We supply builders of packaging lines, who put this station at the end of their own lines and sell it on. Their customers stack cartons by hand, two people a shift, and the heavier cartons hurt backs. They need a palletizing workstation built round a collaborative robot arm, with its gripper, controls and infeed conveyor. It fills one pallet while a person changes the other beside it. People walk up to it, lean on it and reach in, so there is no fence. Lines change with the season: the station is rolled to another line, and holes in the floor are unwelcome. The halls are dry and full of cardboard dust. No hose or cable may hang where a carton can catch it.

| Need | Target or limit |
|---|---|
| Number | 300 a year |
| Price to the line builder | under €45,000 |
| Payload at the tool flange, gripper included | 50 kg |
| Reach | 2000 mm |
| Cartons | usually 12 kg, 300 x 500 x 200 mm; up to 30 kg, if at least 520 mm long; up to 550 mm across the conveyor |
| Rate | 5 cartons a minute |
| Pallets | two, up to 1200 x 1200 mm; loads up to 2.2 m above the floor |
| Waiting cartons | at least three |
| Carton height at infeed (fixed by the line) | 1000 ± 20 mm |
| Tool face | ISO 9409-1-80-6-M8 |
| Floor area, without conveyor and pallets | 1500 x 1250 mm |
| Mass, conveyor included | 850 kg |
| Floor fixings | none |
| Supply | single phase, 230 V, 5.5 kW |
| Protection | arm IP54, the rest IP20 |
| Power failure | arm and carton stay where they are |
| Safety | ISO 10218-2, ISO/TS 15066 |

# The design

## What the pallet asks of the arm

A pallet on each side lies against guide rollers whose outer faces are 495 mm from the arm's vertical axis. The farthest carton, drawn as 310 x 525 mm, then has its centre 495 + 1200 − 155 = 1540 mm out and, if the pallet's edge lies level with the front roller's, about 570 along: 1.64 m away. The arm's 2000 mm is 990 upper arm, 840 forearm and 170 wrist.

Two load cases rule:

- 50 kg held level at 2000 mm: 50 × 9.81 × 2.0 = 981 N m at the shoulder, plus about 550 for the links (an estimate).
- The shoulder drive's peak, 2392 N m, which column, foot and frame must carry.

## Reaching both the first layer and 2.2 m

The cups hang 282 mm below the wrist's axis. The heaviest cartons hang centred under the flange, so at 1.64 m the arm can raise or lower its wrist by √(1830² − 1470²) = 1090 mm. With the shoulder fixed 1278 mm up, the cups stop at 2.09 m, which is too low. Fixed 500 mm higher, they come no lower than 406 mm, and the first carton's top is at about 350. Any height between leaves only centimetres, either at the bottom or between upper arm and stack. A longer arm fails too: each 100 mm adds 49 N m at a shoulder with 39 to spare. So the arm stands on a 500 mm lift.

| Choice | Taken | Rejected, and why |
|---|---|---|
| Height | lifting column | fixed pedestal: cheaper, but see above |
| Lift guide | two size 25 rails, four preloaded blocks | sliding pads: 247 mm apart with the lift up, they press with 6.1 kN each and, at a friction of 0.2, drag with 2.4 kN, about the weight to be lifted |
| Joints | hollow strain-wave drives | geared motors beside the joint: cables would run outside |
| Gripper | two vacuum heads | side clamps: need gaps between cartons on the pallet |
| Standing | ballast plate, and a lasting limit on speed | anchors: they stay behind when the station is rolled to another line; more ballast: the 108 kg left under the mass limit add only 0.5 kN m |

## Six joints from three drives

The price favours few different parts, so one drive plan is built in three sizes. Steady torque is motor torque × ratio × 0.8, capped by the gear set. For the shoulder, 12.4 × 160 × 0.8 = 1587, capped at 1570.

| Joint | Load + links, N m | Steady / peak, N m | Brake at output, N m |
|---|---|---|---|
| Shoulder | 981 + 550 | 1570 / 2392 | 16 × 160 = 2560 |
| Elbow | 495 + 185 | 819 / 1147 | 7.5 × 160 = 1200 |
| First wrist | 83 + 32 | 140 / 217 | 2.5 × 120 = 300 |

The base repeats the shoulder's drive, and the other two wrists repeat the first's. The shoulder works at 98 % when stretched out, so acceleration there comes from its peak. At the farthest carton it needs about 80 %.

A stainless tube through each drive turns with the output and carries the harness: 12 mm of cable in a 22 mm bore in the large size. Lip seals keep grease from brake, encoders and board.

## A lift that holds without its belt

A 3.2 N m servo drives a 25 x 5 ball screw through a 2:1 belt. That gives 3.2 × 2 × 2π / 0.005 × 0.9 = 7.2 kN, rated 7, against about 2 kN of carriage and load, or 2.6 if the arm weighs the full 165 kg allowed for it. The belt is the weak link: 2 kN turns the screw with about 1.5 N m. A second brake of 8 N m therefore sits on the screw itself.

The blocks stay at the column's top, their rows 167 mm apart over the whole stroke. The arm's 1500 N m puts 1500 / 0.167 / 2 = 4.5 kN on each, against a dynamic rating of 35 kN. At their peaks together, shoulder and base put 2392 / 0.167 / 2 + 2392 / 0.076 / 2 = 23 kN on one block, against a static 53. What that asks of the rails' screws, the foot and the frame has still to be worked out. The mast's 20 mm wall takes the rails' M6 threads.

At 125 mm/s a full stroke lasts 4 s of the 12 s that a carton has. The lift's long moves therefore belong between layers.

Column, lift motor and controller share one cabinet, which keeps the floor area down. A well under the roof's opening keeps hands out, and a safety edge under the lift plate guards the gap.

## Holding a carton

A 50 mm cup at −60 kPa pulls with 118 N by its area; I count 100. One head's eight cups hold a carton of up to 19 kg with a factor of four. For 30 kg both heads are turned end for end and slid to 136 mm from the middle, so all sixteen cups, 499 mm over their rims, land on a carton 520 mm long. That is a change by hand, acceptable if heavy cartons come in runs. Each head has its own pump.

## Bringing cartons in

Thirteen rollers at 108 mm pitch lie 10° askew and steer each carton against the near rail, so the arm finds it in one place. If all rollers stopped together, cartons that arrive with gaps would keep them, and fewer than three might wait. So the rollers run in three zones of four, four and five. In each, a 24 V motor roller drives the rest by ribbed belts, and a sensor beside that rail stops the carton until the next zone is free.

A 30 kg carton that starts while it rubs along the rail asks about 85 N (an estimate), or 85 × 0.025 = 2.1 N m. Motor rollers of 50 W give 2.2 steadily, too close for an estimate, but 5 at their peak, which covers the start. With 144 W for the arm's harness and about 120 for the rest, the three bring the 24 V supply to 414 of its 480 W. A roller at its peak takes about 50 × 5 / 2.2 = 114 W, 64 more, so the zones must start one at a time.

## Pieces and how they are made

At 300 stations a year, most pieces number 300 to 600: too few to pay for die casting or press tools. Simpler tools still pay: foundry patterns, extrusion dies and moulds for the joint caps.

| Pieces | Material | Process, and what it asks |
|---|---|---|
| Housings, upper arm, forearm | A356 | sand cast round cores; walls 5 to 8 mm; seats machined |
| Base, motor casings, rear plates | 6061-T6 | turned, drilled; the base also milled |
| Output flanges; rotor shafts | C45; 42CrMo4 | turned; the shafts hardened and ground |
| Joint caps | ABS | injection moulded; 1° draft |
| Column, mast, conveyor rails, gripper rails | 6063-T6 | sawn profile; column and mast milled at the back |
| Frame, conveyor stand | S235 | sawn tube and cut plate, welded |
| Foot, guide and lift plates | S235 | cut, then machined |
| Cabinet, controller case | DC01, 1.9 and 2.66 mm | laser cut, bent |

Bought: gear sets, motors, brakes, bearings, rails, ball screw, pumps, cups, rollers, castors and the electronics, except the joints' drive boards.

## Cables

One mains lead feeds the controller. A 15 mm robot cable, plugged in at both ends, runs through an energy chain behind the column to the arm's base. From there everything is inside the arm as far as the tool flange. The gripper's short leads run above its heads, tied to the rails. A battery carries a stop when the mains fail.

## Putting it together and getting back in

The frame is welded and coated first. The lift is built on its foot plate and screwed to the frame, then come floor, controller and hood. Each joint drive is built aside, and slides into its housing from one end. Links join by spigots and radial screws under taped bands.

For service, the controller comes out through the cabinet's door, the belt is changed through a window under the motor's plate, and the screw's nut is greased from behind the rear panel.

## Check against the brief

| Target | Verdict |
|---|---|
| 50 kg at 2000 mm | to be tested: shoulder at 98 % of its steady torque, with the links' share estimated |
| Cartons | met by cup force for tight cartons, 620 mm between rails; porous heavy ones to be tested |
| 5 a minute | to be tested, with the base at 60°/s and the other limits on speed and power below |
| Pallets, 2.2 m | met: cups reach 2.59 m at the farthest carton |
| Three waiting | met, also when cartons arrive with gaps: one waits in each zone, 432 mm from the next |
| Infeed height | met: 1008 mm |
| Tool face | met in threads, pin and 50 mm centring bore, and outside: the flange measures 106 mm, too much for a tool that centres on the standard's 100, so its front 10 mm are turned down to that |
| Floor area | met: 1320 x 1130 mm over castors and door handle |
| 850 kg | met by estimate: 742 kg, with a 12 kg carton |
| No floor fixings | to be tested: there are none, and under the lasting limits below the feet stay down by 0.3 kN m |
| No cable where a carton can catch it | met on arm and gripper; missed at the lift, where the energy chain stands open behind the column when the lift is up: a bellows must cover it, and how its folds find room in the well has to be worked out; missed at the conveyor too, whose leads hang open from the cabinet, 260 mm up, and climb the far leg's outside: a duct must cover them |
| 230 V, 5.5 kW | capped, but not yet shown: full output would be 4 + 1 + 0.5 = 5.5 kW before losses, and 7.5 in the joint supply's 3 s bursts of 6 kW. So the controller keeps arm and lift to 4.4 kW together, and with supplies of 90 % the inlet takes (4.4 + 0.5) / 0.9 = 5.4 kW. At 89 % it would pass 5.5, so the supplies' losses have to be measured and the cap set by them; the rate is to be tested with that cap |
| IP54 / IP20 | to be tested; against cardboard dust, the controller's fan and the cabinet's vents need filters, and the cooling that these leave has to be worked out |
| Power failure | joints and lift met; the carton's hold to be tested: the battery runs the pumps for about half an hour, then only check valves keep the vacuum, and how the carton is set down before that has to be worked out |
| Safety standards | missed: even under the speed limit below, 50 kg can come at 2.1 m/s (60°/s at 2 m), and nothing sees a person in the way. Laser scanners must slow and stop the arm in time, and over a stack, which hides people behind it from them, the arm must always keep to the speed allowed beside people. That speed and the scanners' fields have to be worked out and tested, and will cost rate |
| 300 a year | not costed: the processes suit it, the shop's hours are open |
| Price | not costed; three drive sizes, sand castings, sawn profiles and bent sheet serve it |

The floor fixing is the main trade-off. With the arm stretched and loaded, the weight leaves about 1.4 kN m before the feet lift. A swing at 110°/s throws the load outward with 50 × 1.92² × 2 = 369 N at 1.78 m, or 0.66 kN m, before the arm's own share and any braking. Anchors would hold that, but rolled to another line, the station leaves them behind and could tip, and the shoulder's 110°/s throw the load outward just as hard. So there are none. The controller always keeps the base to 60°/s and 1000 N m, and the load to 2.1 m/s whichever joints move it, and the safety controller watches both limits.

Load and links, 1531 / 9.81 = 156 kg m, then throw outward with 156 × 1.05² = 172 N, or 0.31 kN m. A ramped stop at 3 m/s² adds about 0.4 from the base and 0.4 from the shoulder: 1.1 of the 1.4, even if all three add up. A tilt test, with the arm braking and someone leaning on the station, has to confirm it.

Other weak spots: joint limits are in software only, without hard stops, so the safety controller must watch them too, or stops be added, before release; and heavy porous cartons may need a larger vacuum source.

The model that follows has neither the scanners nor the bellows yet, nor the duct and the filters. The scanners, the speeds that go with them and the safeguard on the joint limits hold up its release; the bellows, duct and filters must be in before the first station is sold.

design.py (build123d, millimetres) builds the pieces and their assembly, and ends with product, the parts list, where each made piece names the folder of its shop programs. Its other words: bodies: what moves as one, the first standing still; joins: how the copies of a body hold; joints: a tree, each at 0 in the pose drawn; stops: copies that meet at the end of a range; couples: gears, screws, belts and cables; cables: drawn only; order: each copy with the way it comes from, and how far; show: about six seconds of the product at work; yearly: how many are made in a year; spec: the ratings, loads, sizes and flows of such a product; drives: what moves each axis; tools: tool points with their payload. Part 1 of 6:

FILE: design.py
"""Six-axis collaborative palletizer, 50 kg at 2000 mm, on a lifting column, with its roller conveyor."""

import math
from functools import cache
from types import SimpleNamespace as Sizes

from build123d import *


def sin(angle):
    return math.sin(math.radians(angle))


def cos(angle):
    return math.cos(math.radians(angle))


def tan(angle):
    return math.tan(math.radians(angle))


# ---------------------------------------------------------------- standard sizes
G_QUARTER = 13.16  # G1/4 pipe thread
NECK, MOTOR_NECK = 22, 25  # panel devices, M22 x 1; the lift motor's socket, M25 x 1.5
PITCH = {2: 0.4, 2.5: 0.45, 3: 0.5, 4: 0.7, 5: 0.8, 6: 1, 8: 1.25, 10: 1.5, 12: 1.75, G_QUARTER: 1.337, 18: 1, 20: 1, NECK: 1, MOTOR_NECK: 1.5, 30: 1.5}
CORE = {2: 1.6, 2.5: 2.05, 3: 2.5, 4: 3.3, 5: 4.2, 6: 5, 8: 6.8, 10: 8.5, 12: 10.2, G_QUARTER: 11.8, 18: 17, NECK: 21, 30: 28.5}
CLEAR = {2: 2.4, 2.5: 2.9, 3: 3.4, 4: 4.5, 5: 5.5, 6: 6.6, 8: 9, 10: 11, 12: 13.5, NECK: 22.5, MOTOR_NECK: 25.5}
COUNTERBORE = {3: 6.5, 4: 7.6, 5: 9.5, 6: 11, 8: 14, 10: 17.5}
CAP_HEAD = {2: (3.8, 1.5), 2.5: (4.5, 2), 3: (5.5, 2.5), 4: (7, 3), 5: (8.5, 4), 6: (10, 5), 8: (13, 6), 10: (16, 8), 12: (18, 10)}  # head, key
FIT, BOND, PRESS, TIGHT = 0.04, 0.1, 0.02, 0.01  # on diameter: a pilot's play, a glue line, an interference, a bearing's k5 or N6 seat in steel
LEAD_IN, SQUEEZE = 0.5, 0.25  # a chamfer; by how much a seal's lip or bore presses
CLINCH = {4: (5.4, 7.9), 5: (6.4, 8.7)}  # self-clinching nuts: hole, body
KEYWAY = {3: (1.8, 1.4), 4: (2.5, 1.8), 6: (3.5, 2.8)}  # DIN 6885 A: depth in the shaft, depth in the hub

# ---------------------------------------------------------------- the arm's skeleton and pose
UPPER_ARM, FOREARM = 990, 840
FOREARM_OFFSET = 103  # from the elbow seam to the forearm's centre line
SWING, LEAN, DROP = 3.5, 31.5, 28.5  # base turned; upper arm from upright; forearm below level
SEAM = 2  # gap of a turning seam, closed by its seal
SPIGOT_RELIEF = 0.3  # a link's spigot ends so far short of its socket's floor, and only its shoulder bears
BAND_T, BAND_STEP = 0.76, 0.8  # the bright band over each ring of link screws
GASKET_T, GASKET_GAP = 3, 2  # a cap's foam, free and as the cap's posts leave it

# ---------------------------------------------------------------- joint drives in three sizes
# z = 0 is the housing's face; depths run inward from it.
# Each reducer holds a gear set of full size: its cup has the catalogue's diameter (2.54 mm a size), length and width of teeth, and so its ratings.
# The rings round the set, the motors and the brakes are made to order for these housings. The motor's front seal reaches into the wave generator, and its front bearing stands behind that.
BALL_W, TUBE_BALL_W, SHAFT_SEAL_W, TUBE_SEAL_W, LIP, SHIM_T = 7, 4, 4, 3, 2, 1
BRAKE_FLANGE, BOARD_T, PILOT_H, PROUD, GEAR_PILOT_H = 3, 1.6, 3, 1, 2
MOTOR_FLANGE, STANDOFF, STANDOFF_STUD = 5, 28, 16
POST_ANGLES = (60, 180, 300)
EDGE_PLUG, TUBE_PLUG, MOTOR_PLUG, BRAKE_PLUG, READER_AT = 0, 120, 240, 90, 60  # angles on the drive board
PLUG_L, PLUG_W = 7, 5  # a signal plug of 2 x 3 poles
# Under the power stage of the large and the medium board, a pad and a block lead its heat into the motor's casing, and so into the housing.
# That way has 1.7 K/W: the shoulder's 16 W at full steady torque keep its transistors within 30 K of the casing
SINK = Sizes(angle=32, rim=6, notch=15, screw=4, screw_len=30, sink=6, pad=1.5, h=BRAKE_FLANGE + STANDOFF - 1.25)


def drive_sizes(**sizes):
    """One size of joint, with the depths that follow from its widths."""
    d = Sizes(**sizes)
    d.back, d.face = d.bearing_w - d.proud, d.proud + PROUD  # the output bearing's back, and the face of its inner ring
    d.cup_end = d.back + 1 + d.cup
    d.gear = d.cup_end + 1 + GEAR_PILOT_H
    d.seat = d.gear + MOTOR_FLANGE
    d.boss_at, d.boss_r = d.gear - GEAR_PILOT_H - d.boss, d.ball / 2 + 3
    d.wall = d.boss_at + SHAFT_SEAL_W + LIP + BALL_W
    d.stack_at = d.wall + 1 + d.winding
    d.rear = d.stack_at + d.stack + d.winding + 4
    d.rear_ball = d.stack_at + d.stack + 3
    d.plate = d.rear_ball + BALL_W + SHIM_T + 3
    d.board = d.plate + BRAKE_FLANGE + STANDOFF
    d.tail = d.board - 10
    d.tube_seal = d.tail - TUBE_BALL_W - TUBE_SEAL_W
    d.nose = d.boss_at - 1 - PILOT_H  # the rotor shaft's front end
    d.cam_at = d.nose - 2 * d.cam_bolt
    d.ring_bore = d.pilot - 10
    d.cam_spots = (d.journal + d.shaft_bore) / 4, [k * 360 / d.cam_bolts for k in range(d.cam_bolts)]
    d.gear_pilot = d.flex + 8
    d.seat_d = d.journal - 1.5
    d.key_at = d.plate + d.brake_w / 2
    d.post_r = (d.casing + d.stator) / 4
    d.board_r = d.casing / 2 + 1
    d.neck = d.casing + 4  # the bore that the board and the motor pass
    d.lead_r = d.stator / 2 - d.lead / 2 - 2.5
    d.sink_angles = [MOTOR_PLUG - SINK.angle, MOTOR_PLUG + SINK.angle] if d.cooled else []
    d.sink_w = round(d.lead_r * sin(SINK.angle) + SINK.rim)
    d.bolt_thread = d.bolt_len - d.seat + d.bolt_sink + 2 * PITCH[d.bolt]
    d.neck_end = d.seat + round(d.bolt_thread + 3 * PITCH[d.bolt] + 0.3 * d.bolt + 2)
    d.out_sink = d.out_bolt + 0.5
    d.spigot_l = d.band - SPIGOT_RELIEF
    d.radial_r = d.shell / 2 - BAND_STEP - d.radial_sink
    d.radial_thread = d.radial_len - d.radial_r + d.spigot / 2 + 2 * PITCH[d.radial]
    d.radial_angles = [(k + 0.5) * 360 / d.radials for k in range(d.radials)]
    d.out_angles = [k * 360 / d.out_bolts for k in range(d.out_bolts)]
    d.dowel_angle = 180 / d.out_bolts
    d.bend = 3.5 * d.harness
    d.plug_r = d.bend + 2.5  # where the harness leaves its plugs
    d.pole_y = (PLUG_W + d.pole) / 2 + 1
    edge, tube = (EDGE_PLUG, d.plug_r - 2 - PLUG_L / 2), (TUBE_PLUG, d.plug_r + PLUG_L / 2)
    d.plugs = [tube, edge] if d.fed_by_tube else [edge, tube]  # the harness comes to the first, and goes on from the second
    return d


# Each ring of reducer screws has one gap or one screw off its pitch, so that the drive goes into its housing one way only
LARGE = drive_sizes(  # J1, J2: strain wave size 58
    name="Large", shell=200, band=22, unit=186, ratio=160, flex=147, cup=66, cup_wall=1.2, cam_bolt=3, cam_bolts=8,
    race=134, rows=2, roller=8, bearing_w=28, proud=6, bolt=8, bolt_len=100, bolt_sink=12.5, bolt_r=84, bolt_angles=range(-120, 121, 20),
    casing=144, boss=8, stator=128, rotor=89, stack=35, winding=6, lead=9, journal=45, ball=58, shaft_bore=30,
    tube=28.575, tube_bore=22.225, tube_end=25, tube_ball=32, brake=96, brake_w=18, key=(4, 16), post=4, cap_post=100, cooled=True,
    spigot=182, pilot=80, out_bolt=8, out_len=30, out_r=53, out_bolts=12, dowel=8, shank=6,
    radial=8, radial_len=20, radials=12, radial_sink=0.5, slip=0.12, harness=12, plug_h=24, pole=7, pole_hole=4.5, fed_by_tube=True, chained=False)
MEDIUM = drive_sizes(  # J3: strain wave size 45
    name="Medium", shell=158, band=18, unit=146, ratio=160, flex=114, cup=52, cup_wall=1, cam_bolt=2.5, cam_bolts=6,
    race=104, rows=1, roller=7, bearing_w=17, proud=0, bolt=6, bolt_len=80, bolt_sink=10, bolt_r=66, bolt_angles=[20, *range(45, 360, 30)],
    casing=112, boss=7, stator=96, rotor=66, stack=32, winding=5, lead=7, journal=35, ball=47, shaft_bore=24,
    tube=22.225, tube_bore=15.875, tube_end=20, tube_ball=27, brake=68, brake_w=16, key=(4, 10), post=4, cap_post=18, cooled=True,
    spigot=142, pilot=60, out_bolt=8, out_len=25, out_r=40, out_bolts=8, dowel=6, shank=4,
    radial=6, radial_len=20, radials=12, radial_sink=0.4, slip=0.1, harness=8, plug_h=18, pole=6, pole_hole=3.2, fed_by_tube=False, chained=False)
SMALL = drive_sizes(  # J4, J5, J6: strain wave size 25
    name="Small", shell=106, band=14, unit=96, ratio=120, flex=64, cup=31, cup_wall=0.8, cam_bolt=2, cam_bolts=4,
    race=67, rows=1, roller=5, bearing_w=15, proud=0, bolt=4, bolt_len=60, bolt_sink=4.5, bolt_r=43.5, bolt_angles=[27.5, *[22.5 + 45 * k for k in range(1, 8)]],
    casing=73, boss=3, stator=60, rotor=42, stack=28, winding=4, lead=4, journal=25, ball=37, shaft_bore=17,
    tube=15.875, tube_bore=12.7, tube_end=15, tube_ball=21, brake=46, brake_w=15, key=(3, 10), post=3, cap_post=12, cooled=False,
    spigot=94, pilot=34, out_bolt=5, out_len=20, out_r=25, out_bolts=6, dowel=4, shank=3,
    radial=5, radial_len=16, radials=8, radial_sink=0.4, slip=0.08, harness=6, plug_h=14, pole=5, pole_hole=2.6, fed_by_tube=False, chained=True)

# ---------------------------------------------------------------- joint housings
# A barrel along z, closed by a slanted cap, and a stub along x. front, stub, rim and end count from where the two axes cross.
# root rounds the floor of the cap's groove, and both feet of the ridge that it raises inside
SHOULDER = Sizes(drive=LARGE, in_stub=True, front=130, stub=130, rim=45, slant=28, end=121, corner=30, blend=16, flare=3, wall=7.5, skin=3, root=1.8)
ELBOW = Sizes(drive=MEDIUM, in_stub=False, front=86, stub=250, rim=63, slant=20, end=107, corner=24, blend=45, flare=3, wall=7, skin=3, root=1.8)
WRIST = Sizes(drive=SMALL, in_stub=False, front=66, stub=102, rim=52, slant=20, end=96, corner=16, blend=24, flare=2, wall=5, skin=2.5, root=0.6)
SHORT_WRIST = Sizes(**{**vars(WRIST), "stub": 75, "blend": 6})
STUB_TAPER, CAP_DRAFT, CAP_GROOVE = 3, 1, 4
LUG_R, LUG_D, LUG_TOP, LUG_H, LUG_ANGLES = 86, 16, 5, 20, (90, 180, 270)  # carry the shoulder cap's posts

BASE_D, BASE_H, BASE_FOOT, BASE_WEB, BASE_ROOM = 264, 62, 18, 16, 176
BASE_BOLT, BASE_BOLT_R, BASE_POCKET_W, BASE_POCKET_R = 10, 117, 30, 10
BASE_BOLT_ANGLES = range(-60, 241, 30)
WEB_WASHER = Sizes(bore=8.4, d=16, t=1.6)  # hardened to 300 HV, between the base's web and the heads of the screws that hold J1
BASE_DOWEL_R, BASE_DOWEL_ANGLES = 110, (15, 165)
DOWEL, DOWEL_L = 8, 30  # of the base and the lift: half of each lies in either piece
DOWEL_DEPTH, DOWEL_SLOT = DOWEL_L / 2 + 1.5, 12  # of two dowels, the first enters a hole, and the second a slot of this length that points at it
BASE_SOCKET_Z, BASE_SOCKET_R, BASE_SOCKET_W, BASE_SOCKET_L = 28, 101, 56, 29
HEAVY = Sizes(hole=40, flange=52, t=4, body=44, screw=21, back=22)  # the flanged sockets of base and controller, shell size M40
PLUG = Sizes(side=48, length=56, outlet=28, reach=36)  # the robot cable's angled plugs

COLLAR_TOP, UPPER_TOP, UPPER_WALL = 178, UPPER_ARM - ELBOW.stub, 8  # along the upper arm, from the shoulder axis
UPPER_FOOT_R, UPPER_R = 88, 83
SCOOP = Sizes(start=250, full=400, end=712, floor=76, radius=260)
FOREARM_WALL, SOCKET_BOSS, FOREARM_END = 6, 6, FOREARM - WRIST.stub
# the forearm's centre line: along, out from the seam, turned by, radius
FOREARM_BEND = [(0, 0, 0, 79), (0, 10, 0, 79), (0, 21, 0, 78.5), (3, 38, 8, 77), (10, 58, 21, 74), (24, 78, 38, 69), (44, 93, 56, 64), (70, 101, 73, 60),
                (102, FOREARM_OFFSET, 86, 57.5), (142, FOREARM_OFFSET, 90, 56.5)]
FOREARM_END_R = 53

# the tool flange is ISO 9409-1-80-6-M8
TOOL_H, LIGHT_W, TOOL_BOLT, TOOL_BOLT_R, TOOL_RECESS, TOOL_DOWEL, TOOL_ROOM = 50, 4, 8, 40, 50, 8, 60
TOOL_BOLT_ANGLES, TOOL_SOCKET_Z, TOOL_SOCKET, LIGHT_LEAD = range(30, 360, 60), 30, 12, 2.5
TOOL_D, TOOL_RIM = 100, 10  # the front end is turned down to the standard's diameter, over this length

# ---------------------------------------------------------------- gripper: z = 0 is the tool flange's face
ADAPTER = Sizes(length=208, width=200, t=12.7, notch=66, waist=130, screw_x=70)
RAIL = Sizes(length=744, side=30, y=85, slot=8.2, lip=2.2, room=16.4, depth=9, cap=3)  # slot 8 profile
HEAD = Sizes(x=237, length=230, width=140, height=50, wall=14, floor=9, cover=20, drop=5, screw_y=64, screw_z=17)
HEAD_GASKET = Sizes(width=120, height=42, t=1.5, recess=1.2)  # in each cover
CUP_PITCH, CUP_Y, CUP_D, CUP_H = 59, 42, 50, 66
BRACKET = Sizes(x=78, width=50, height=45, t=4, screw_z=28)
PUMP = Sizes(x=16, length=136, width=100, height=34, port=12, ear=4, screw_y=63)  # lies low between the rails
VALVE_AT = (-87, -32)
# The valves' leads also reach the heads when these are turned end for end. Their spare length lies folded under the adapter, tied to the rails
SPARE = Sizes(bend=13, y=66, pitch=50, z=-32, drop_x=114, loop_x=34, loop_y=35, loop_z=-25)

# ---------------------------------------------------------------- wheeled frame
CASTOR_H, CASTOR_STEM, BALLAST_T, BEAM, BEAM_WALL, PAD_T, END_T = 93, 12, 19.05, 88.9, 4.76, 25.4, 6.35
FRAME_X0, FRAME_X1, FRAME_Y0, FRAME_Y1, LONG_BEAM_Y = -465, 811, 565, 452, 278
LEDGE_Y, LEDGE_X, NOTCH_X = 440, -325, (125, 470)
# The station stands without anchors. Its weight gives 2800 N m about its side feet, and the rated load at the pallet leaves 1700 of them. The ramp of a stop takes 350 for the base and as much
# for the shoulder. Should the ramp fail, the brakes spend half their torque on their own rotors, and put 1350 and 700 N m on the frame, at right angles: the feet stay down.
# A swing at full speed and reach could lift them: the controller always keeps the base to 60 deg/s and 1000 N m, and the load to 2.1 m/s.
BALLAST_TOP = CASTOR_H + BALLAST_T
FRAME_TOP = BALLAST_TOP + BEAM
FRAME_CASTORS = [(x, side * y) for x, y in ((FRAME_X0 + 45, FRAME_Y0 - 45), (FRAME_X1 - 49, FRAME_Y1 - 44)) for side in (-1, 1)]
PAD_L, PAD_W = 90, 60.325
PADS = [(-215, 232, 0), (70, 232, 0), (780, 190, 90)]  # x, y, turned by
PAD_SCREW = 8
BEARER = Sizes(w=50.8, h=88.9, length=370, xs=(-140, 110), y=10, screw_y=150)  # carry the column
SENSOR_BOX = Sizes(x=357, y=395, z=102, w=170, h=160, d=44.45, corner=25, wall=14, screw=62, front=10, back=4.76, arm=50.8, arm_z=150, lead=12)
GUIDE_XS, GUIDE_BLOCK = (-345, 655), (50, 38.1, 38.1)
GUIDE_Y = FRAME_Y1 + GUIDE_BLOCK[1] / 2  # both rollers of a side stand in one line, proud of the frame, and the pallet lies against them

# ---------------------------------------------------------------- lifting column
STROKE, RUN_ON = 500, 3  # the limit switches trip within the run-on at each end, and the buffers lie beyond it
COLUMN, COLUMN_WALL, COLUMN_CORNER, COLLAR_Z = 180, 10, 122, 915
COLUMN_HOLES = [(68, 908), (68, 864)]  # x and z of two tapped holes in its front
PORT_SCREW, PORT_THREAD_L = 10, 30  # in the profiles' ends
COLUMN_PORTS = [(sx * x, sy * y) for sx in (-1, 1) for sy in (-1, 1) for x, y in ((77, 59), (59, 77))]
COLUMN_DOWELS = [(-78, -78), (78, 78)]
SKIM = 0.5  # is milled off the backs of both profiles and off the guide plate
COLUMN_BACK = COLUMN / 2 - SKIM
# The mast carries two profile rails, size 25, which run in four preloaded blocks at the column's top
# The blocks' rows stay 167 apart over the whole stroke: 1500 N m of the arm puts 4.5 kN on each block, and the peaks of shoulder and base together 23 kN,
# against ratings of 35 kN (dynamic) and 53 kN (static). Their drag is under 150 N.
# Each rail is pushed against the outer flank of a milled channel in the mast, and the blocks against a rib of the guide plate: one rail's shoulders take the side load each way, and the screws only hold down.
TRACK = Sizes(x=38, w=23, h=22, length=790, below=25, first=15, pitch=60, screws=13, sink=9, rib=6.5, rib_h=4, play=0.2)
CHANNEL_X, CHANNEL_W = TRACK.x - TRACK.play / 2, TRACK.w + TRACK.play
BLOCK = Sizes(w=48, h=40, length=84, under=5.5, screw=17.5, thread=8, zs=(836, 1003))
MAST, MAST_WALL, MAST_CORNER, MAST_BACK = 148, 20, 113, COLUMN_BACK - BLOCK.h  # the inner profile
MAST_PORTS = [(side * x, y) for side in (-1, 1) for x, y in ((35, -64), (64, -35), (64, 25), (18, 40))]
MAST_DOWELS = [(-64, -5), (64, -5)]
COLUMN_TOP, COLUMN_WINDOW = 1045, Sizes(x=65, z=790, corner=8)  # the blocks reach through the window in its back
GUIDE_PLATE = Sizes(w=177.8, z0=780, t=19.05 - SKIM, rib=2 * TRACK.x - BLOCK.w - FIT, rib_h=3.175, rib_z=792, screw_x=78, screw_zs=range(800, 1025, 56), dowel_zs=(828, 996))
FOOT = Sizes(x0=-162, x1=132, y0=BEARER.y - BEARER.length / 2, y1=BEARER.y + BEARER.length / 2, t=25.4, sink=10.5)
FOOT_Z = BALLAST_TOP + BEARER.h
COLUMN_Z = FOOT_Z + FOOT.t
# Two polyurethane buffers under the nut plate (1400 N/mm together) and a short one over its tongue (1150 N/mm) end the stroke. The drive's peak, with or against the carriage's weight,
# crushes them by 12 mm; nut, hanger, rails and screw all have 15 mm or more to go
BUFFER = Sizes(d=25, h=50, top=30, y=65, stud=12)
LIMIT = Sizes(d=18, y=30, length=36, lug=4, lug_w=16, trip=4.5)  # two inductive switches in the column's left wall sense a lug of the nut plate, whose edge trips them before it reaches their axis
STOP_BLOCK = Sizes(w=25.4, d=34.925, h=80, screw_zs=(35, 65))  # carries the upper buffer
NUT_PLATE_T, NUT_D, NUT_FLANGE, NUT_L, NUT_BOLT_R = 19.05, 40, 10, 51, 25.5  # ball nut 25 x 5 to DIN 69051
NUT_Z, NUT_BOLT_ANGLES = COLUMN_Z + BUFFER.h + RUN_ON - NUT_FLANGE, (45, 90, 135, 225, 270, 315)
NIPPLE_R, GREASE_HOLE = 70, 20  # with the lift down, the nut's nipple stands behind this hole in the column, which faces the rear panel
SCREW_D, SCREW_LEAD, SCREW_JOURNAL, THRUST_D, THRUST_W, THRUST_LIP = 25, 5, 20, 47, 20.6, 3.5
MAST_Z = NUT_Z + NUT_FLANGE + NUT_PLATE_T
STOP_Z, RIB_Y = MAST_Z + STROKE + RUN_ON + BUFFER.top, COLUMN_BACK - GUIDE_PLATE.rib_h
LIMIT_ZS = (MAST_Z - NUT_PLATE_T - RUN_ON / 2 - LIMIT.trip, MAST_Z + STROKE + RUN_ON / 2 + LIMIT.trip)
# A second brake sits on the screw itself. The carriage's 2 kN turn the screw with 1.5 N m, and the brake holds 8: the lift stays up without its belt
SCREW_BRAKE = Sizes(d=94, h=19, bore=38, disc=70, hub=28, hub_l=22, screw_r=42, screw_angles=(0, 120, 240), lead_y=-22, lead_hole=10)
LIFT_KEY, BRAKE_KEY_Z = (6, 18), COLUMN_Z + SCREW_BRAKE.hub_l / 2
PULLEY_Z, BELT_W, BELT_T, BIG_PULLEY, SMALL_PULLEY = FOOT_Z - 12, 15, 2.5, 76, 38  # HTD 5M, 48 and 24 teeth
BELT_SPAN, BELT_ANGLE, KEY_Z, SCREW_END_Z = 159, 110, PULLEY_Z + 3, PULLEY_Z - 18  # the span is that of a 500 belt
LIFT_MOTOR = Sizes(x=BELT_SPAN * cos(BELT_ANGLE), y=BELT_SPAN * sin(BELT_ANGLE), side=80, length=180, pilot=70, bolt_r=45, shaft=19, shaft_l=40)
# The motor's plate slides to tension the belt. With the lift on its lower stop it comes off, and the belt is changed through the window under it
MOTOR_PLATE = Sizes(length=128, width=88, t=6.35, sink=12.7, screws=(54, 25), travel=5, window=(88, 74))
MOTOR_Z = COLUMN_Z - MOTOR_PLATE.sink + MOTOR_PLATE.t
THRUST_SEAT, SET_SCREW_AT = THRUST_D - PRESS, (LIFT_MOTOR.shaft / 2 + 8, 15)
LIFT_PLATE = Sizes(length=335, width=425, t=19.05, slot=(106, -158), slot_size=(70, 24))
# The robot cable goes in and out with its plugs on: they pass an opening in the lift plate and one in the well, which slit grommets close, and the cable slips sideways into the hangers
ENTRY, SLIT = Sizes(w=76, h=60, corner=12), 0.5
# An energy chain hangs in a loop behind the column, from a hanger under the roof's well to one under the lift plate
CHAIN = Sizes(d=30, x=30, y=160, bend=95, low=465, cable=15)
HANGER = Sizes(h=90, w=50, t=3.04, web=25, flange=30, throat=20, screws=((42, -14), (42, 14)))
EDGE_W, EDGE_H = 15, 25  # the safety edge under it, which stops the lift before it shears against the roof

# ---------------------------------------------------------------- cabinet
CAB_X0, CAB_X1, CAB_Y, CAB_TOP, KNEE_X, SLOPE, CAB_R = -255, 820, 277, 1084, 255, 17, 55
CAB_Z = FRAME_TOP + PAD_T
SHEET, THIN, PANE_T, BEND_R, THIN_R = 2.66, 1.9, 4, 3, 2
CAB_IN = CAB_Y - SHEET
MAST_TOP = CAB_TOP - LIFT_PLATE.t
NOSE_Z = CAB_TOP - (CAB_X1 - KNEE_X) * tan(SLOPE)
SILL_Z, LINTEL_Z, KICK_Z, HEADER_Z = 263, 832, 305, 884
WINDOW = [(-162, 266), (722, 266), (722, 846), (240, 992), (-162, 992)]
PANE = [(-200, 264), (753, 264), (753, 870), (250, 1024), (-200, 1024)]
PANE_SCREWS, SILL_SCREWS = [(21, 1009), (-185, 911), (-185, 342), (738, 342), (738, 748)], [(-92, 249), (641, 249)]
REAR_SCREWS = [(y, z) for y in (-220, 220) for z in (KICK_Z - 12, HEADER_Z + 12)]
MULLION_X, MULLION_W, PANEL_LOCK, KICK_SLOT = 178, 24, (65, 685), (100, 30, 260)
# A well under the roof's opening keeps hands and dirt out of the cabinet while the lift is up
WELL = Sizes(x=LIFT_PLATE.length / 2 + 7, y=LIFT_PLATE.width / 2 + 7, z=948, gap=3, back=119, chain_hole=40)
COLLAR_X, SOUND_HOLE = -237, (233, 6)  # the collar's left end; y and size of the hole in line with the buttons
FLOOR_HOLE, FLOOR_HOLE_D, PANE_HOLE = (165, 150), 30, 7  # the last lets the acrylic grow with heat
SCREEN = Sizes(at=285, length=196, width=304, depth=24, grip=100, grip_y=205)  # "at" runs down the slope
BUTTONS_AT, BUTTON_YS, BEACON_AT = 470, (-217, -146, -56, 34, 120), (222, 203)
BUTTON_CAP = [(0, 8), (17, 8), (17, 20, -3), (0, 20)]
MUSHROOM = [(0, 12), (15, 12), (15, 42), (21, 44), (21, 52, -3), (0, 54)]
DOME = [(0, 10), (26, 10), (26, 62, -22), (0, 62)]
JAMB_W, JAMB_D, DOOR_GAP, DOOR_FLANGE, DOOR_SWING = 19.05, 38.1, 2.5, 18, 120
DOOR_Y = CAB_IN - JAMB_W - DOOR_GAP
HINGE_AT, HINGE_ZS = (CAB_X1 + 4, -DOOR_Y - 1), (290, 740)
HANDLE_Y, HANDLE_Z, HANDLE_SPAN, CATCH_SPAN = 212, 546, 120, 30
STUD, STUD_L, LUG_L, EYE_H = 6, 10, 18, 16  # earth studs with their lugs, and the eyes of the door's check cord

# ---------------------------------------------------------------- controller: x from its left side, z from its underside
BOX = Sizes(x=200, length=504, y=135, height=369, strip=74, recess=20, bearer=31.75, grip=132)
BOX_Z = CAB_Z + SHEET + BOX.bearer
# The controller drops over two screw heads at its left, and two screws hold its foot at the right: unplugged, it comes out through the cabinet's door
BOX_BEARER_XS, BOX_FOOT, BOX_FOOT_YS, PEG_HOLE = (70, BOX.length + 12), 22, (-70, 20), 9.5
BOX_FACE_SCREWS, BOX_SLOTS = [(223, 151), (306, 151)], [(285, 63), (341, 63)]
BOX_DOOR_SCREWS = (BOX.strip + 40, BOX.height - 40)
BOX_PLUGS, BOX_PORTS, BOX_SWITCH, BOX_PLUG_Z, BOX_LOCK = (80, 180), (255, 316), 412, 34, (32, 220)
INLET = Sizes(w=42, h=32, flange=(66, 44), screw=28)  # the mains inlet's cut-out and screws
# No plug fits another's socket: the lift motor's is a larger power connector and stands apart, and the four of 24 V differ in poles and key
BOX_SOCKETS = {"lift": (-25, 315), "panel": (15, 270), "pallet": (55, 270), "conveyor": (55, 315), "motor": (-78, 270)}  # y and z on the left wall
BOX_RELEASE = ((-70, 320), (-20, 320))  # the brakes' release button and its axis selector, on the right wall, just behind the cabinet's door
FAN = Sizes(y=-40, z=170, side=120, depth=25, screw=52.5)  # on the left wall; its 100 m3 an hour carry the supply's 400 W off with 12 K
VENT_W, VENT_PITCH = 8, 12
# units on the back wall: middle x and z, length, height, depth
BOX_UNITS = {"supply": (150, 62, 270, 85, 85), "computer": (390, 62, 170, 85, 70), "safety": (140, 175, 200, 100, 50),
             "lift": (390, 220, 70, 170, 130), "contactor": (290, 175, 55, 90, 90), "auxiliary": (210, 258, 220, 62, 41),
             "breakers": (465, 175, 64, 95, 70), "chopper": (458, 295, 60, 110, 80), "battery": (248, 326, 195, 66, 130)}

# ---------------------------------------------------------------- conveyor
CONVEYOR_X0, CONVEYOR_X1, CONVEYOR_Y, CONVEYOR_TOP = -2250, -660, 397, 1017
I_RAIL, I_WALL, I_WEB, LEG_W, LEG_D, LEG_WALL = 85, 8, 10, 101.6, 88.9, 3.175
LEG_FOOT_T, LEG_TOP_T, LEG_PLATE_OVER = 12.7, 9.525, 6
LEG_XS, LEG_Y = (CONVEYOR_X0 + LEG_W / 2, CONVEYOR_X1 - LEG_W / 2), CONVEYOR_Y - LEG_D / 2
LEG_Z0, LEG_Z1 = CASTOR_H + LEG_FOOT_T, CONVEYOR_TOP - I_RAIL - LEG_TOP_T
BRACE_H, BRACE_W, BRACE_Z, TIE_H, TIE_Z, SILL_H, SILL_W = 120.65, 38.1, 530, 88.9, 822, 63.5, 76.2
RAIL_SCREW_X, RAIL_SCREW_Y = 38, 26
ROLLERS, ROLLER_D, ROLLER_PITCH, ROLLER_Z, AXLE_D = 13, 50, 108, 983, 12
ZONES = (0, 4, 8)  # the motor rollers: each drives those behind it, up to the next one, and every zone holds a waiting carton
IDLERS = [k for k in range(ROLLERS) if k not in ZONES]
SKEW, FIRST_ROLLER_X, WEB_Y = 10, -752, LEG_Y - I_WEB / 2  # the rollers lie askew, and steer cartons toward the near rail's flange
ROLLER_XS = [FIRST_ROLLER_X - ROLLER_PITCH * k for k in range(ROLLERS)]
ROLLER_HALF, ROLLER_HEAD, COLLAR_D, COLLAR_L, GROOVE_D = WEB_Y / cos(SKEW), 55, 18, 10, 43
RIBBED_W, RIBBED_T = 9.4, 3  # belts of four PJ ribs, drawn flat
GROOVE_YS = (310, 310 + ROLLER_PITCH * sin(SKEW))  # each roller's outer groove is in line with the inner one of the roller ahead
WEDGE = Sizes(d=22.225, wall=4.76, t=5)  # two of them let the motor roller's nut clamp the web squarely
# A sensor looks up between the first two rollers of each zone, beside the near rail where cartons of every width pass, and stops the carton there
SENSOR_Y = -250
SENSOR_BAR = Sizes(x=round(FIRST_ROLLER_X - ROLLER_PITCH / 2 + SENSOR_Y * tan(SKEW)), z=CONVEYOR_TOP - I_RAIL + I_WALL, length=2 * WEB_Y - 10, w=31.75, t=9.525, sensor=18)
SENSOR_XS = [SENSOR_BAR.x - ROLLER_PITCH * k for k in ZONES]
CARTON, CARTON_X = (310, 525, 204), -958


# ================================================================ features
UP = (Align.CENTER, Align.CENTER, Align.MIN)
DOWN = (Align.CENTER, Align.CENTER, Align.MAX)
CUT = Mode.SUBTRACT


def outline(points):
    """A face through points (x, y); a third number breaks that corner: a chamfer, or if negative a radius."""
    edges, ends = [], []
    for before, here, after in zip([points[-1], *points], points, [*points[1:], points[0]]):
        corner, size = Vector(*here[:2]), here[2] if len(here) > 2 else 0
        back, on = ((Vector(*p[:2]) - corner).normalized() for p in (before, after))
        half = back.get_angle(on) / 2
        leg = size if size >= 0 else -size / tan(half)
        ends.append((corner + back * leg, corner + on * leg))
        if size > 0:
            edges.append(Edge.make_line(*ends[-1]))
        elif size < 0:
            crown = corner + (back + on).normalized() * -size * (1 / sin(half) - 1)
            edges.append(Edge.make_three_point_arc(ends[-1][0], crown, ends[-1][1]))
    edges += [Edge.make_line(a[1], b[0]) for a, b in zip(ends, [*ends[1:], ends[0]]) if (a[1] - b[0]).length > 1e-6]
    return Face(Wire(edges))


def revolved(points):
    """The solid that a half section (r, z) sweeps about z."""
    return Solid.revolve(Plane.XZ * outline(points), 360, Axis.Z)


def turned(points, mode=Mode.ADD):
    add(revolved(points), mode=mode)


def sleeve(inside, outside, z0, z1, mode=Mode.ADD, edge=0):
    turned([(inside / 2, z0, edge), (outside / 2, z0, edge), (outside / 2, z1, edge), (inside / 2, z1, edge)], mode)


def block(x0, x1, y0, y1, z0, z1, mode=Mode.ADD):
    add(Solid.make_box(x1 - x0, y1 - y0, z1 - z0, Plane((x0, y0, z0))), mode=mode)


def drilled(d, depth):
    sleeve(0, d, -depth, 0, CUT)


def blind(d, depth, point=140):
    """A drilled or reamed hole that ends in the drill's point."""
    turned([(0, 0), (d / 2, 0), (d / 2, -depth), (0, -depth - d / 2 / tan(point / 2))], CUT)


def tapped(size, depth):
    """A blind thread, drilled three pitches deeper."""
    core, floor = CORE[size] / 2, depth + 3 * PITCH[size]
    turned([(0, 0), (size / 2, 0), (size / 2, -depth), (core, -depth), (core, -floor), (0, -floor - core * tan(20))], CUT)


def dowel_hole():
    blind(DOWEL, DOWEL_DEPTH)


def dowel_slot():
    add(Solid.extrude(rounded(DOWEL_SLOT, DOWEL, DOWEL / 2), (0, 0, -DOWEL_DEPTH)), mode=CUT)


def slot_place(dowels, out):
    """At the second of two dowels, with x toward the first, and z out of the face."""
    first, second = map(Vector, dowels)
    return Location(Plane(second, x_dir=first - second, z_dir=out))


def counterbored(size, sink, depth):
    bore, hole = COUNTERBORE[size] / 2, CLEAR[size] / 2
    turned([(0, 0), (bore, 0), (bore, -sink), (hole, -sink), (hole, -depth), (0, -depth)], CUT)


def countersunk(size, depth):
    """For an ISO 10642 head whose top lies at z = 0."""
    rim, hole = 1.12 * size, CLEAR[size] / 2
    turned([(0, 1), (rim + 1, 1), (hole, hole - rim), (hole, -depth), (0, -depth)], CUT)


def circle_of(r, angles, z=0, down=False):
    """Places on a circle about z that face up, or down."""
    return [Pos(r * cos(a), r * sin(a), z) * Rot(180 * down, 0, 0) for a in angles]


def spokes(r, angles, z):
    """Places on a circle about z that face outward."""
    return [Rot(0, 0, a) * Pos(r, 0, z) * Rot(0, 90, 0) for a in angles]


def place(origin, x, z):
    return Location(Plane(origin, x_dir=x, z_dir=z))


def corners(x, y):
    return [(-x, -y), (x, -y), (x, y), (-x, y)]


def octagon(flats, corner):
    """A square whose corners are cut off along x + y = corner."""
    return [(x, y, flats - corner) for x, y in corners(flats / 2, flats / 2)]


def strip(path, t, radius=BEND_R):
    """The section of a folded sheet: path is one face, and the metal lies to its left."""
    points = [Vector(*p) for p in path]
    ways = [(b - a).normalized() for a, b in zip(points, points[1:])]
    lefts = [Vector(-w.Y, w.X) for w in ways]
    near, far = [path[0]], [tuple(points[0] + lefts[0] * t)[:2]]
    for k in range(1, len(path) - 1):
        outside = ways[k - 1].cross(ways[k]).Z > 0
        mitre = points[k] + (lefts[k - 1] + lefts[k]) * (t / (1 + lefts[k - 1].dot(lefts[k])))
        near.append((*path[k], -radius - t * outside))
        far.append((mitre.X, mitre.Y, -radius - t * (not outside)))
    return outline([*near, path[-1], tuple(points[-1] + lefts[-1] * t)[:2], *far[::-1]])


def along_y(face, y0, y1, mode=Mode.ADD):
    extrude(Pos(0, y0, 0) * (Plane.XZ * face), y1 - y0, dir=(0, 1, 0), mode=mode)


def along_x(face, x0, x1, mode=Mode.ADD):
    extrude(Pos(x0, 0, 0) * (Plane.YZ * face), x1 - x0, dir=(1, 0, 0), mode=mode)


def along_z(face, z0, z1, mode=Mode.ADD):
    extrude(Pos(0, 0, z0) * face, z1 - z0, dir=(0, 0, 1), mode=mode)


def rounded(w, h, r):
    return outline([(x, y, -r) for x, y in corners(w / 2, h / 2)])


def vents(length, count):
    """A row of slots along x, narrower than a finger, about the origin."""
    return [Pos(0, (k - (count - 1) / 2) * VENT_PITCH) * rounded(length, VENT_W, VENT_W / 2) for k in range(count)]


def hexagon(flats):
    return outline([(flats / 2 / cos(30) * cos(a), flats / 2 / cos(30) * sin(a)) for a in range(0, 360, 60)])


# ================================================================ standard parts
@cache
def make_cap_screw(size, length):
    head, key = CAP_HEAD[size]
    with BuildPart() as screw:
        turned([(0, -length), (size / 2, -length, min(0.6, 0.12 * size)), (size / 2, 0), (head / 2, 0), (head / 2, size, 0.09 * size), (0, size)])
        along_z(hexagon(key), 0.45 * size, size, CUT)
    return screw.part


@cache
def make_countersunk_screw(size, length):
    with BuildPart() as screw:
        turned([(0, -length), (size / 2, -length, 0.1 * size), (size / 2, -0.62 * size), (1.12 * size, 0), (0, 0)])
        along_z(hexagon(CAP_HEAD[size][1] - 1), -0.44 * size, 0, CUT)
    return screw.part


@cache
def make_button_screw(size, length):
    with BuildPart() as screw:
        turned([(0, -length), (size / 2, -length, 0.12 * size), (size / 2, 0), (0.95 * size, 0), (0.95 * size, 0.08 * size), (0.8 * size, 0.33 * size, -size / 2),
                (0.4 * size, 0.55 * size), (0, 0.55 * size)])
        along_z(hexagon(0.6 * size), 0.2 * size, size, CUT)
    return screw.part


@cache
def make_nut(size, flats, height):
    with BuildPart() as nut:
        along_z(hexagon(flats), 0, height)
        sleeve(0, size, 0, height, CUT)
    return nut.part


@cache
def make_clinch_nut(size):
    hole, body = CLINCH[size]
    with BuildPart() as nut:
        turned([(size / 2, -0.9), (hole / 2, -0.9), (hole / 2, 0), (body / 2, 0), (body / 2, 2), (size / 2, 2)])
    return nut.part


def make_lock_nut():
    """M5, with a nylon insert."""
    with BuildPart() as nut:
        add(make_nut(5, 8, 4.7))
        turned([(2.5, 4.7), (3.75, 4.7), (3.2, 6.2), (2.5, 6.2)])
    return nut.part


def make_washer(bore, outside, t):
    with BuildPart() as washer:
        sleeve(bore, outside, 0, t)
    return washer.part


def make_grommet(w, h, t, slit=False):
    """Lines a round hole or a slot in a wall that lies from z = -t to 0."""
    with BuildPart() as grommet:
        for more, z0, z1 in ((6, 0, 2), (0, -t, 0), (1.6, -t - 2, -t)):
            along_z(rounded(w + more, h + more, (h + more) / 2), z0, z1)
        along_z(rounded(w - 4, h - 4, h / 2 - 2), -t - 2, 2, CUT)
        if slit:
            block(-SLIT / 2, SLIT / 2, 0, h, -t - 2, 2, CUT)
    return grommet.part


def entry_opening(more=0):
    return rounded(ENTRY.w + more, ENTRY.h + more, ENTRY.corner + more / 2)


def make_entry_grommet(w, h, t):
    """Closes an opening that the plugs have passed, down to w x h; it opens at its slit to go round the cable."""
    with BuildPart() as grommet:
        for more, z0, z1 in ((6, 0, 1), (0, -t, 0), (1.6, -t - 2, -t)):
            along_z(entry_opening(more), z0, z1)
        along_z(rounded(w, h, h / 2), -t - 2, 1, CUT)
        block(-SLIT / 2, SLIT / 2, 0, ENTRY.h, -t - 2, 1, CUT)
    return grommet.part


def make_pin(d, length):
    with BuildPart() as pin:
        turned([(0, 0), (d / 2, 0, d / 10), (d / 2, length, d / 10), (0, length)])
    return pin.part


def make_diamond_pin(d, shank):
    """Its shank is pressed in up to the shoulder, at z = 0. Its head bears on two lands, along y: it sets the angle of a flange that a pilot centres."""
    r, tip = (shank + PRESS) / 2, 0.5 - d
    with BuildPart() as pin:
        turned([(0, tip), (d / 2, tip, d / 10), (d / 2, 0), (r, 0), (r, 2 * shank, shank / 10), (0, 2 * shank)])
        along_z(rounded(2 * d, 2 * d, 0) - outline([(0.45 * d, 0), (0, 0.7 * d), (-0.45 * d, 0), (0, -0.7 * d)]), tip, 0, CUT)
    return pin.part


def make_key(width, length):
    """x = 0 lies on the floor of the shaft's keyway."""
    with BuildPart() as key:
        along_x(rounded(width, length, width / 2), 0, width)
    return key.part


def key_floor(d, key):
    return d / 2 - KEYWAY[key[0]][0]


def keyway(d, key, z):
    along_x(Pos(0, z) * rounded(*key, key[0] / 2), key_floor(d, key), d, CUT)


def hub_keyway(d, key, z0, z1):
    block(0, d / 2 + KEYWAY[key[0]][1], -(key[0] + FIT) / 2, (key[0] + FIT) / 2, z0, z1, CUT)


def make_set_screw(size, length):
    with BuildPart() as screw:
        turned([(0, -length), (size / 2, -length, 0.15 * size), (size / 2, 0, 0.1 * size), (0, 0)])
        along_z(hexagon(size / 2), -size / 2, 0, CUT)
    return screw.part


def make_bush(outside, bore, length):
    """Lines a hole that a lead passes."""
    with BuildPart() as bush:
        sleeve(bore, outside, 0, length, edge=0.2)
    return bush.part


def ball_track(bore, outside, width, grow):
    """The balls, as a ridge between a bearing's two rings."""
    r, ball = bore / 2 + 0.19 * (outside - bore) + grow, 0.12 * (outside - bore)
    return [(r, 0), (r, width / 2 - ball), (r + ball, width / 2), (r, width / 2 + ball), (r, width)]


def make_inner_ring(bore, outside, width):
    with BuildPart() as ring:
        turned([(bore / 2, 0, 0.2), *ball_track(bore, outside, width, -0.05), (bore / 2, width, 0.2)])
    return ring.part


def make_outer_ring(bore, outside, width):
    with BuildPart() as ring:
        turned([(outside / 2, 0, 0.3), *ball_track(bore, outside, width, 0.05), (outside / 2, width, 0.3)])
    return ring.part


def make_spacer(size, length, stud):
    """A hexagon spacer, tapped at the top, with a stud below."""
    with BuildPart() as spacer:
        along_z(hexagon(CAP_HEAD[size][0]), 0, length)
        sleeve(0, size, -stud, 0)
        sleeve(0, size, length - 3 * size, length, CUT)
    return spacer.part


# ================================================================ joint drive
def race(d, grow):
    """The rollers' tracks at their true size, as ridges between the bearing's two rings: one crossed row, or two rows back to back."""
    r, pitch, reach = d.race / 2 + grow, d.bearing_w / d.rows, d.roller * sin(45)
    return [spot for k in range(d.rows) for z in [(k + 0.5) * pitch - d.back] for spot in ((r, z - reach), (r + reach, z), (r, z + reach))]


def bearing_nose(d):
    """The radius of what stands proud of the housing, inside the screws' counterbores."""
    return d.bolt_r - COUNTERBORE[d.bolt] / 2 - 0.5


def output_seat(d):
    """The half section of what is screwed to the output bearing, from its bore outward: a recess for the pilot, the face, and room for the bearing's nose."""
    pilot, floor, room = (d.pilot + FIT) / 2, d.face + PILOT_H + 0.5, bearing_nose(d) + 1.5
    return [(d.ring_bore / 2, floor, LEAD_IN), (pilot, floor), (pilot, d.face, LEAD_IN), *([(room, d.face), (room, PROUD, LEAD_IN)] if d.proud else [])]


def make_output_bearing_outer(d):
    bore, r = d.race / 2 + 0.1, (d.unit - d.slip) / 2
    nose = [(bearing_nose(d), d.proud, LEAD_IN), (bearing_nose(d), 0)] if d.proud else []
    with BuildPart() as ring:
        turned([(bore, -d.back), *race(d, 0.1), (bore, d.proud), *nose, (r, 0, 0.3), (r, -d.back, 0.3)])
        with Locations(*circle_of(d.bolt_r, d.bolt_angles)):
            counterbored(d.bolt, d.bolt_sink, d.back)
    return ring.part


def make_output_bearing_inner(d):
    bore, r, top = d.ring_bore / 2, d.race / 2 - 0.1, d.face + PILOT_H
    with BuildPart() as ring:
        turned([(bore, -d.back), (r, -d.back), *race(d, -0.1), (r, d.face), (d.pilot / 2, d.face), (d.pilot / 2, top, LEAD_IN), (bore, top, LEAD_IN)])
        with Locations(*circle_of(d.out_r, d.out_angles, d.face)):
            drilled(d.out_bolt, d.bearing_w)
        with Locations(*circle_of(d.out_r, [d.dowel_angle], d.face)):
            drilled(d.dowel, d.dowel)
    return ring.part


def make_circular_spline(d):
    """Its teeth lie over the wave generator, and aren't drawn. The recess behind them centres the motor."""
    floor = GEAR_PILOT_H + 0.2 - d.gear
    with BuildPart() as spline:
        turned([(d.flex / 2 + 2, -d.back), ((d.unit - d.slip) / 2, -d.back, 0.3), ((d.unit - d.slip) / 2, -d.gear, 0.3), (d.gear_pilot / 2, -d.gear, 0.3),
                (d.gear_pilot / 2, floor), (d.flex / 2 + 0.2, floor), (d.flex / 2 + 0.2, -d.cam_at), (d.flex / 2 + 2, -d.cam_at + 2)])
        with Locations(*circle_of(d.bolt_r, d.bolt_angles)):
            drilled(CLEAR[d.bolt], d.gear)
    return spline.part


def make_flexspline(d):
    """A thin cup whose boss is fixed in the output bearing; the cable tube is bonded into it."""
    back, r, boss, bore = -d.back, d.flex / 2, d.out_r + d.out_bolt / 2, (d.tube_end + TIGHT + FIT) / 2
    with BuildPart() as cup:
        turned([(bore, back + 7), (d.ring_bore / 2, back + 7), (d.ring_bore / 2, back), (boss, back), (boss, back - 1), (r, back - 1, -1.5), (r, -d.cup_end),
                (r - d.cup_wall, -d.cup_end), (r - d.cup_wall, back - 1 - d.cup_wall), (boss, back - 1 - d.cup_wall), (boss - 2, back - 4), (bore, back - 4, 0.3)])
    return cup.part

def make_wave_generator(d):
    """The cam with its thin ball bearing, drawn round, and dished behind. Its recess sits on the rotor shaft's nose, and its web is screwed to the shaft's end."""
    bore, recess, rim = d.shaft_bore / 2, (d.journal + TIGHT + FIT / 2) / 2, d.flex / 2 - d.cup_wall - 0.15
    hub, dish = -d.nose - PILOT_H, rim - 0.7 * (d.cup_end - d.cam_at)
    with BuildPart() as cam:
        turned([(bore, -d.nose), (bore, -d.cam_at), (rim, -d.cam_at), (rim, -d.cup_end), (dish, -d.cup_end), (dish, hub), (recess, hub, 0.3), (recess, -d.nose)])
        with Locations(*circle_of(*d.cam_spots, -d.cam_at)):
            drilled(CLEAR[d.cam_bolt], 2 * d.cam_bolt)
    return cam.part


def make_motor_casing(d):
    """The step on its face enters the circular spline, and holds the shaft within 0.02 of the gear's axis."""
    r, seat, ball_at, pilot, top = d.casing / 2, (d.ball - PRESS) / 2, d.wall - BALL_W, (d.gear_pilot - FIT) / 2, GEAR_PILOT_H - d.gear
    with BuildPart() as casing:
        turned([(d.journal / 2 + 5, -d.boss_at, LEAD_IN), (d.boss_r, -d.boss_at, 0.3), (d.boss_r, top), (pilot, top, 0.3), (pilot, -d.gear),
                ((d.unit - d.slip) / 2, -d.gear, LEAD_IN), ((d.unit - d.slip) / 2, -d.seat, LEAD_IN), (r, -d.seat), (r, -d.rear, LEAD_IN),
                (d.stator / 2, -d.rear, LEAD_IN), (d.stator / 2, -d.stack_at), (d.stator / 2 - 1.5, -d.stack_at), (d.stator / 2 - 1.5, -d.wall),
                (seat, -d.wall, LEAD_IN), (seat, -ball_at), (d.journal / 2 + 3.5, -ball_at), (d.journal / 2 + 3.5, LIP - ball_at), (d.journal / 2 + 5, LIP - ball_at)])
        with Locations(*circle_of(d.bolt_r, d.bolt_angles, -d.gear)):
            drilled(CLEAR[d.bolt], MOTOR_FLANGE)
        with Locations(*circle_of(d.post_r, POST_ANGLES, -d.rear, down=True)):
            tapped(d.post, 11)
    return casing.part


def make_shaft_seal(d):
    bore, front = d.journal / 2, -d.boss_at
    with BuildPart() as seal:
        turned([(bore + 5.1, front), (bore + 5.1, front - SHAFT_SEAL_W), (bore + 1, front - SHAFT_SEAL_W), (bore - SQUEEZE, front - 1.5), (bore + 1.2, front - 1), (bore + 2, front - 3),
                (bore + 4, front - 3), (bore + 4, front)])
    return seal.part


def make_tube_seal(d):
    """Turns with the rotor shaft; its lip runs on the cable tube, and keeps the reducer's grease from the encoders, the board and the brake."""
    bore, r, front = d.tube_end / 2, d.tube_ball / 2 + 0.1, -d.tube_seal
    with BuildPart() as seal:
        turned([(r, front), (r, front - TUBE_SEAL_W), (bore + 1.4, front - TUBE_SEAL_W), (bore - SQUEEZE, front - 1), (bore + 0.7, front - 0.5), (bore + 1.6, front - 2),
                (r - 0.9, front - 2), (r - 0.9, front)])
    return seal.part


def make_stator(d):
    bore, r, end = d.rotor / 2 + 0.6, (d.stator - BOND) / 2, d.stack_at + d.stack
    with BuildPart() as stator:
        sleeve(2 * bore, 2 * r, -end, -d.stack_at)
        sleeve(2 * bore + 3, 2 * r - 5, -end - d.winding, -d.stack_at + d.winding, edge=1)
    return stator.part


def make_rotor(d):
    with BuildPart() as rotor:
        sleeve(d.journal + 3.5 + BOND, d.rotor, -d.stack_at - d.stack, -d.stack_at, edge=0.3)
    return rotor.part


def make_rotor_shaft(d):
    r, seat, bore = d.journal / 2, d.seat_d / 2, d.shaft_bore / 2
    journal, recess = r + TIGHT / 2, (d.tube_ball - TIGHT) / 2
    with BuildPart() as shaft:
        turned([(bore, -d.nose, 0.3), (journal, -d.nose, 0.3), (journal, -d.wall), (r + 1.75, -d.wall), (r + 1.75, 3 - d.stack_at),
                (r + 4, 3 - d.stack_at, 0.3), (r + 4, -d.stack_at, 0.3), (r + 1.75, -d.stack_at), (r + 1.75, -d.rear_ball, 0.3), (journal, -d.rear_ball),
                (journal, -d.plate, 0.3), (seat, -d.plate), (seat, -d.tail, 0.3), (recess, -d.tail, 0.3), (recess, -d.tube_seal), (bore, -d.tube_seal)])
        with Locations(*circle_of(*d.cam_spots, -d.nose)):
            tapped(d.cam_bolt, 2 * d.cam_bolt + 1)
        keyway(d.seat_d, d.key, -d.key_at)
    return shaft.part


def make_rear_plate(d):
    """Its boss holds the rear bearing inside the stator's winding."""
    front, floor = PILOT_H - d.rear, -d.rear_ball - BALL_W - SHIM_T
    with BuildPart() as plate:
        turned([(d.ball / 2, -d.rear_ball, LEAD_IN), (d.boss_r, -d.rear_ball, 0.3), (d.boss_r, front), ((d.stator - FIT) / 2, front, LEAD_IN), ((d.stator - FIT) / 2, -d.rear),
                (d.casing / 2, -d.rear, 0.3), (d.casing / 2, -d.plate, 0.3), (d.journal / 2 + 3, -d.plate, 0.3), (d.journal / 2 + 3, floor), (d.ball / 2, floor)])
        for size, r, angles in ((CLEAR[d.post], d.post_r, POST_ANGLES), (d.lead + 2, d.lead_r, [MOTOR_PLUG]), *[(SINK.screw, d.lead_r, d.sink_angles)] * d.cooled):
            with Locations(*circle_of(r, angles, -d.plate, down=True)):
                drilled(size, d.plate + front)
    return plate.part


def make_shim(d):
    """Lies between the rear bearing and its plate, so that the shaft is stopped both ways against the wave generator's thrust."""
    front = -d.rear_ball - BALL_W
    with BuildPart() as shim:
        sleeve(d.ball - 6, d.ball - 0.4, front - SHIM_T, front)
    return shim.part


def make_brake(d):
    """Flange, armature, springs and coil: it grips the disc when the SAFE line goes."""
    face, bore, disc = -d.plate - BRAKE_FLANGE, d.journal / 2 + 4, d.brake / 2 - 3
    notch = Pos(d.casing / 2, 0) * outline(corners(d.casing / 2, d.sink_w + 1 if d.cooled else d.lead / 2 + 2)) - Face(Wire.make_circle(d.brake / 2 + 0.2))
    with BuildPart() as brake:
        turned([(bore, -d.plate), (d.casing / 2, -d.plate), (d.casing / 2, face), (d.brake / 2, face), (d.brake / 2, -d.plate - d.brake_w, 1), (bore, -d.plate - d.brake_w),
                (bore, face - 3.4), (disc + 0.5, face - 3.4), (disc + 0.5, face), (bore, face)])
        with Locations(*circle_of(d.post_r, POST_ANGLES, -d.plate)):
            drilled(CLEAR[d.post], BRAKE_FLANGE)
        along_z(Rot(0, 0, MOTOR_PLUG) * notch, face, -d.plate, CUT)
    return brake.part


def make_brake_disc(d):
    """Its hub slides onto the shaft's key."""
    face = -d.plate - BRAKE_FLANGE
    with BuildPart() as disc:
        sleeve(d.seat_d + FIT, d.journal + 6, -d.plate - d.brake_w, -d.plate)
        sleeve(d.journal + 5, d.brake - 6, face - 3.2, face - 0.2)
        hub_keyway(d.seat_d, d.key, -d.plate - d.brake_w, -d.plate)
    return disc.part


def make_motor_ring(d):
    """The motor's magnetic encoder ring, on its hub."""
    bore, r = (d.seat_d + BOND) / 2, d.journal / 2
    with BuildPart() as ring:
        turned([(bore, -d.plate - d.brake_w), (r + 3, -d.plate - d.brake_w), (r + 3, -d.tail - 1), (r + 8, -d.tail - 1), (r + 8, -d.tail - 4), (r + 1, -d.tail - 4), (r + 1, -d.tail), (bore, -d.tail)])
    return ring.part


def make_output_ring(d):
    """The output's magnetic encoder ring, on the end of the cable tube."""
    r = d.tube_end / 2
    with BuildPart() as ring:
        turned([(r + BOND / 2, -d.tail), (r + 0.9, -d.tail), (r + 0.9, -d.tail - 1), (r + 5, -d.tail - 1), (r + 5, -d.tail - 4), (r + BOND / 2, -d.tail - 4)])
    return ring.part


def make_encoder_reader(d):
    """Two read heads on a small carrier under the drive board."""
    with BuildPart() as reader:
        with Locations(Rot(0, 0, READER_AT)):
            block(d.tube_end / 2 + 1, d.journal / 2 + 8, -6, 6, -d.tail - 6.5, -d.tail - 4.5)
            block(d.journal / 2 + 1, d.journal / 2 + 6, -5, 5, -d.board, -d.tail - 6.5)
    return reader.part


def make_cable_tube(d):
    """Turns with the output, and shields the harness from the rotor."""
    front, r, bore, shoulder = 7 - d.back, (d.tube_end + TIGHT) / 2, d.tube_bore / 2, 1 - d.tube_seal
    with BuildPart() as tube:
        turned([(bore, front, 0.3), (r, front, 0.3), (r, -d.back - 4), (d.tube / 2, -d.back - 4), (d.tube / 2, shoulder), (r, shoulder),
                (r, -d.tail - 4, 0.3), (bore, -d.tail - 4, 0.3)])
    return tube.part


def sink_outline(d):
    """x runs from the joint's axis through the motor's socket, for which it is notched."""
    inner, root, w, r = d.journal / 2 + 9.5, d.lead_r - 10, d.sink_w, d.casing / 2
    half = [(inner, w, -2), (round(math.sqrt(r * r - w * w)), w, -2), (round(math.sqrt(r * r - SINK.notch ** 2)), SINK.notch, -2), (root, SINK.notch, -7)]
    return outline([*half[::-1], *[(x, -y, k) for x, y, k in half]])


def make_heat_sink(d):
    """z = 0 lies on the rear plate; its lip reaches in over the brake."""
    with BuildPart() as sink:
        along_z(sink_outline(d), 0, SINK.h)
        sleeve(0, d.brake + 2, 0, d.brake_w + 1, CUT)
        with Locations(*circle_of(d.lead_r, (-SINK.angle, SINK.angle), SINK.h)):
            counterbored(SINK.screw, SINK.sink, SINK.h)
    return sink.part


def make_heat_pad(d):
    """Filled silicone of 5 W/mK, self-adhesive on the sink's side, which the board squeezes by a sixth."""
    with BuildPart() as pad:
        along_z(sink_outline(d), 0, SINK.pad)
    return pad.part


def make_drive_board(d):
    """Parts stand on +z, toward the cap."""
    with BuildPart() as board:
        sleeve(d.tube_bore + 2, 2 * d.board_r, 0, BOARD_T)
        with Locations(*circle_of(d.post_r, POST_ANGLES, BOARD_T)):
            drilled(d.post + 0.2, BOARD_T)
        with Locations(*[Rot(0, 0, MOTOR_PLUG - angle) * Pos(r, side * d.pole_y, BOARD_T) for angle, r in d.plugs[:1 + d.chained] for side in (-1, 1)]):
            drilled(d.pole_hole, BOARD_T)
        if d is not SMALL:  # pegs of the motor's Mega-Fit socket
            with Locations((d.lead_r - 3.18, -10.87, BOARD_T), (d.lead_r - 3.18, 10.87, BOARD_T)):
                drilled(3, BOARD_T)
    return board.part


def make_harness_plug(d, power=True):
    """A socket with its plugs, each of which pulls off alone and passes every cable tube: a keyed signal plug, and a pin and a bush for 48 V and 0 V."""
    top = d.plug_h + 2
    with BuildPart() as plug:
        along_z(outline([(x, y, 1.5 if x > 0 and y > 0 else 0) for x, y in corners(PLUG_L / 2, PLUG_W / 2)]), 0, top)
        if power:
            along_z(rounded(PLUG_L + 0.4, 2 * d.pole_y + d.pole + 0.4, 1), 0, 4)
            with Locations((0, -d.pole_y), (0, d.pole_y)):
                turned([(0, 0), (d.pole / 2, 0), (d.pole / 2, top, 1), (0, top)])
    return plug.part


def make_output_flange(d):
    """The next link's socket slips over it, and is screwed to its rim."""
    top, r = SEAM + d.band, (d.spigot - d.slip) / 2
    with BuildPart() as flange:
        turned([*output_seat(d), (r, PROUD, 0.3), (r, top, 1), (d.ring_bore / 2, top, 2)])
        with Locations(*circle_of(d.out_r, d.out_angles, top)):
            counterbored(d.out_bolt, d.out_sink, top - d.face)
        with Locations(*circle_of(d.out_r, [d.dowel_angle], top)):
            drilled(d.shank, top - d.face)
        with Locations(*spokes(d.spigot / 2, d.radial_angles, SEAM + d.band / 2)):
            tapped(d.radial, d.radial_thread)
    return flange.part


def make_seam_seal(d):
    """A V-ring, drawn as it sits, stretched onto its seat: its lip runs on the housing's face."""
    r = d.spigot / 2  # it is moulded 4% under this seat, and drawn as stretched onto it
    with BuildPart() as seal:
        turned([(r - SQUEEZE, SEAM), (r - SQUEEZE, 0.8), (r + 2, 0.8), (d.shell / 2 - 1.5, -SQUEEZE), (d.shell / 2 - 0.8, -SQUEEZE), (d.shell / 2 - 0.8, SEAM)])
    return seal.part
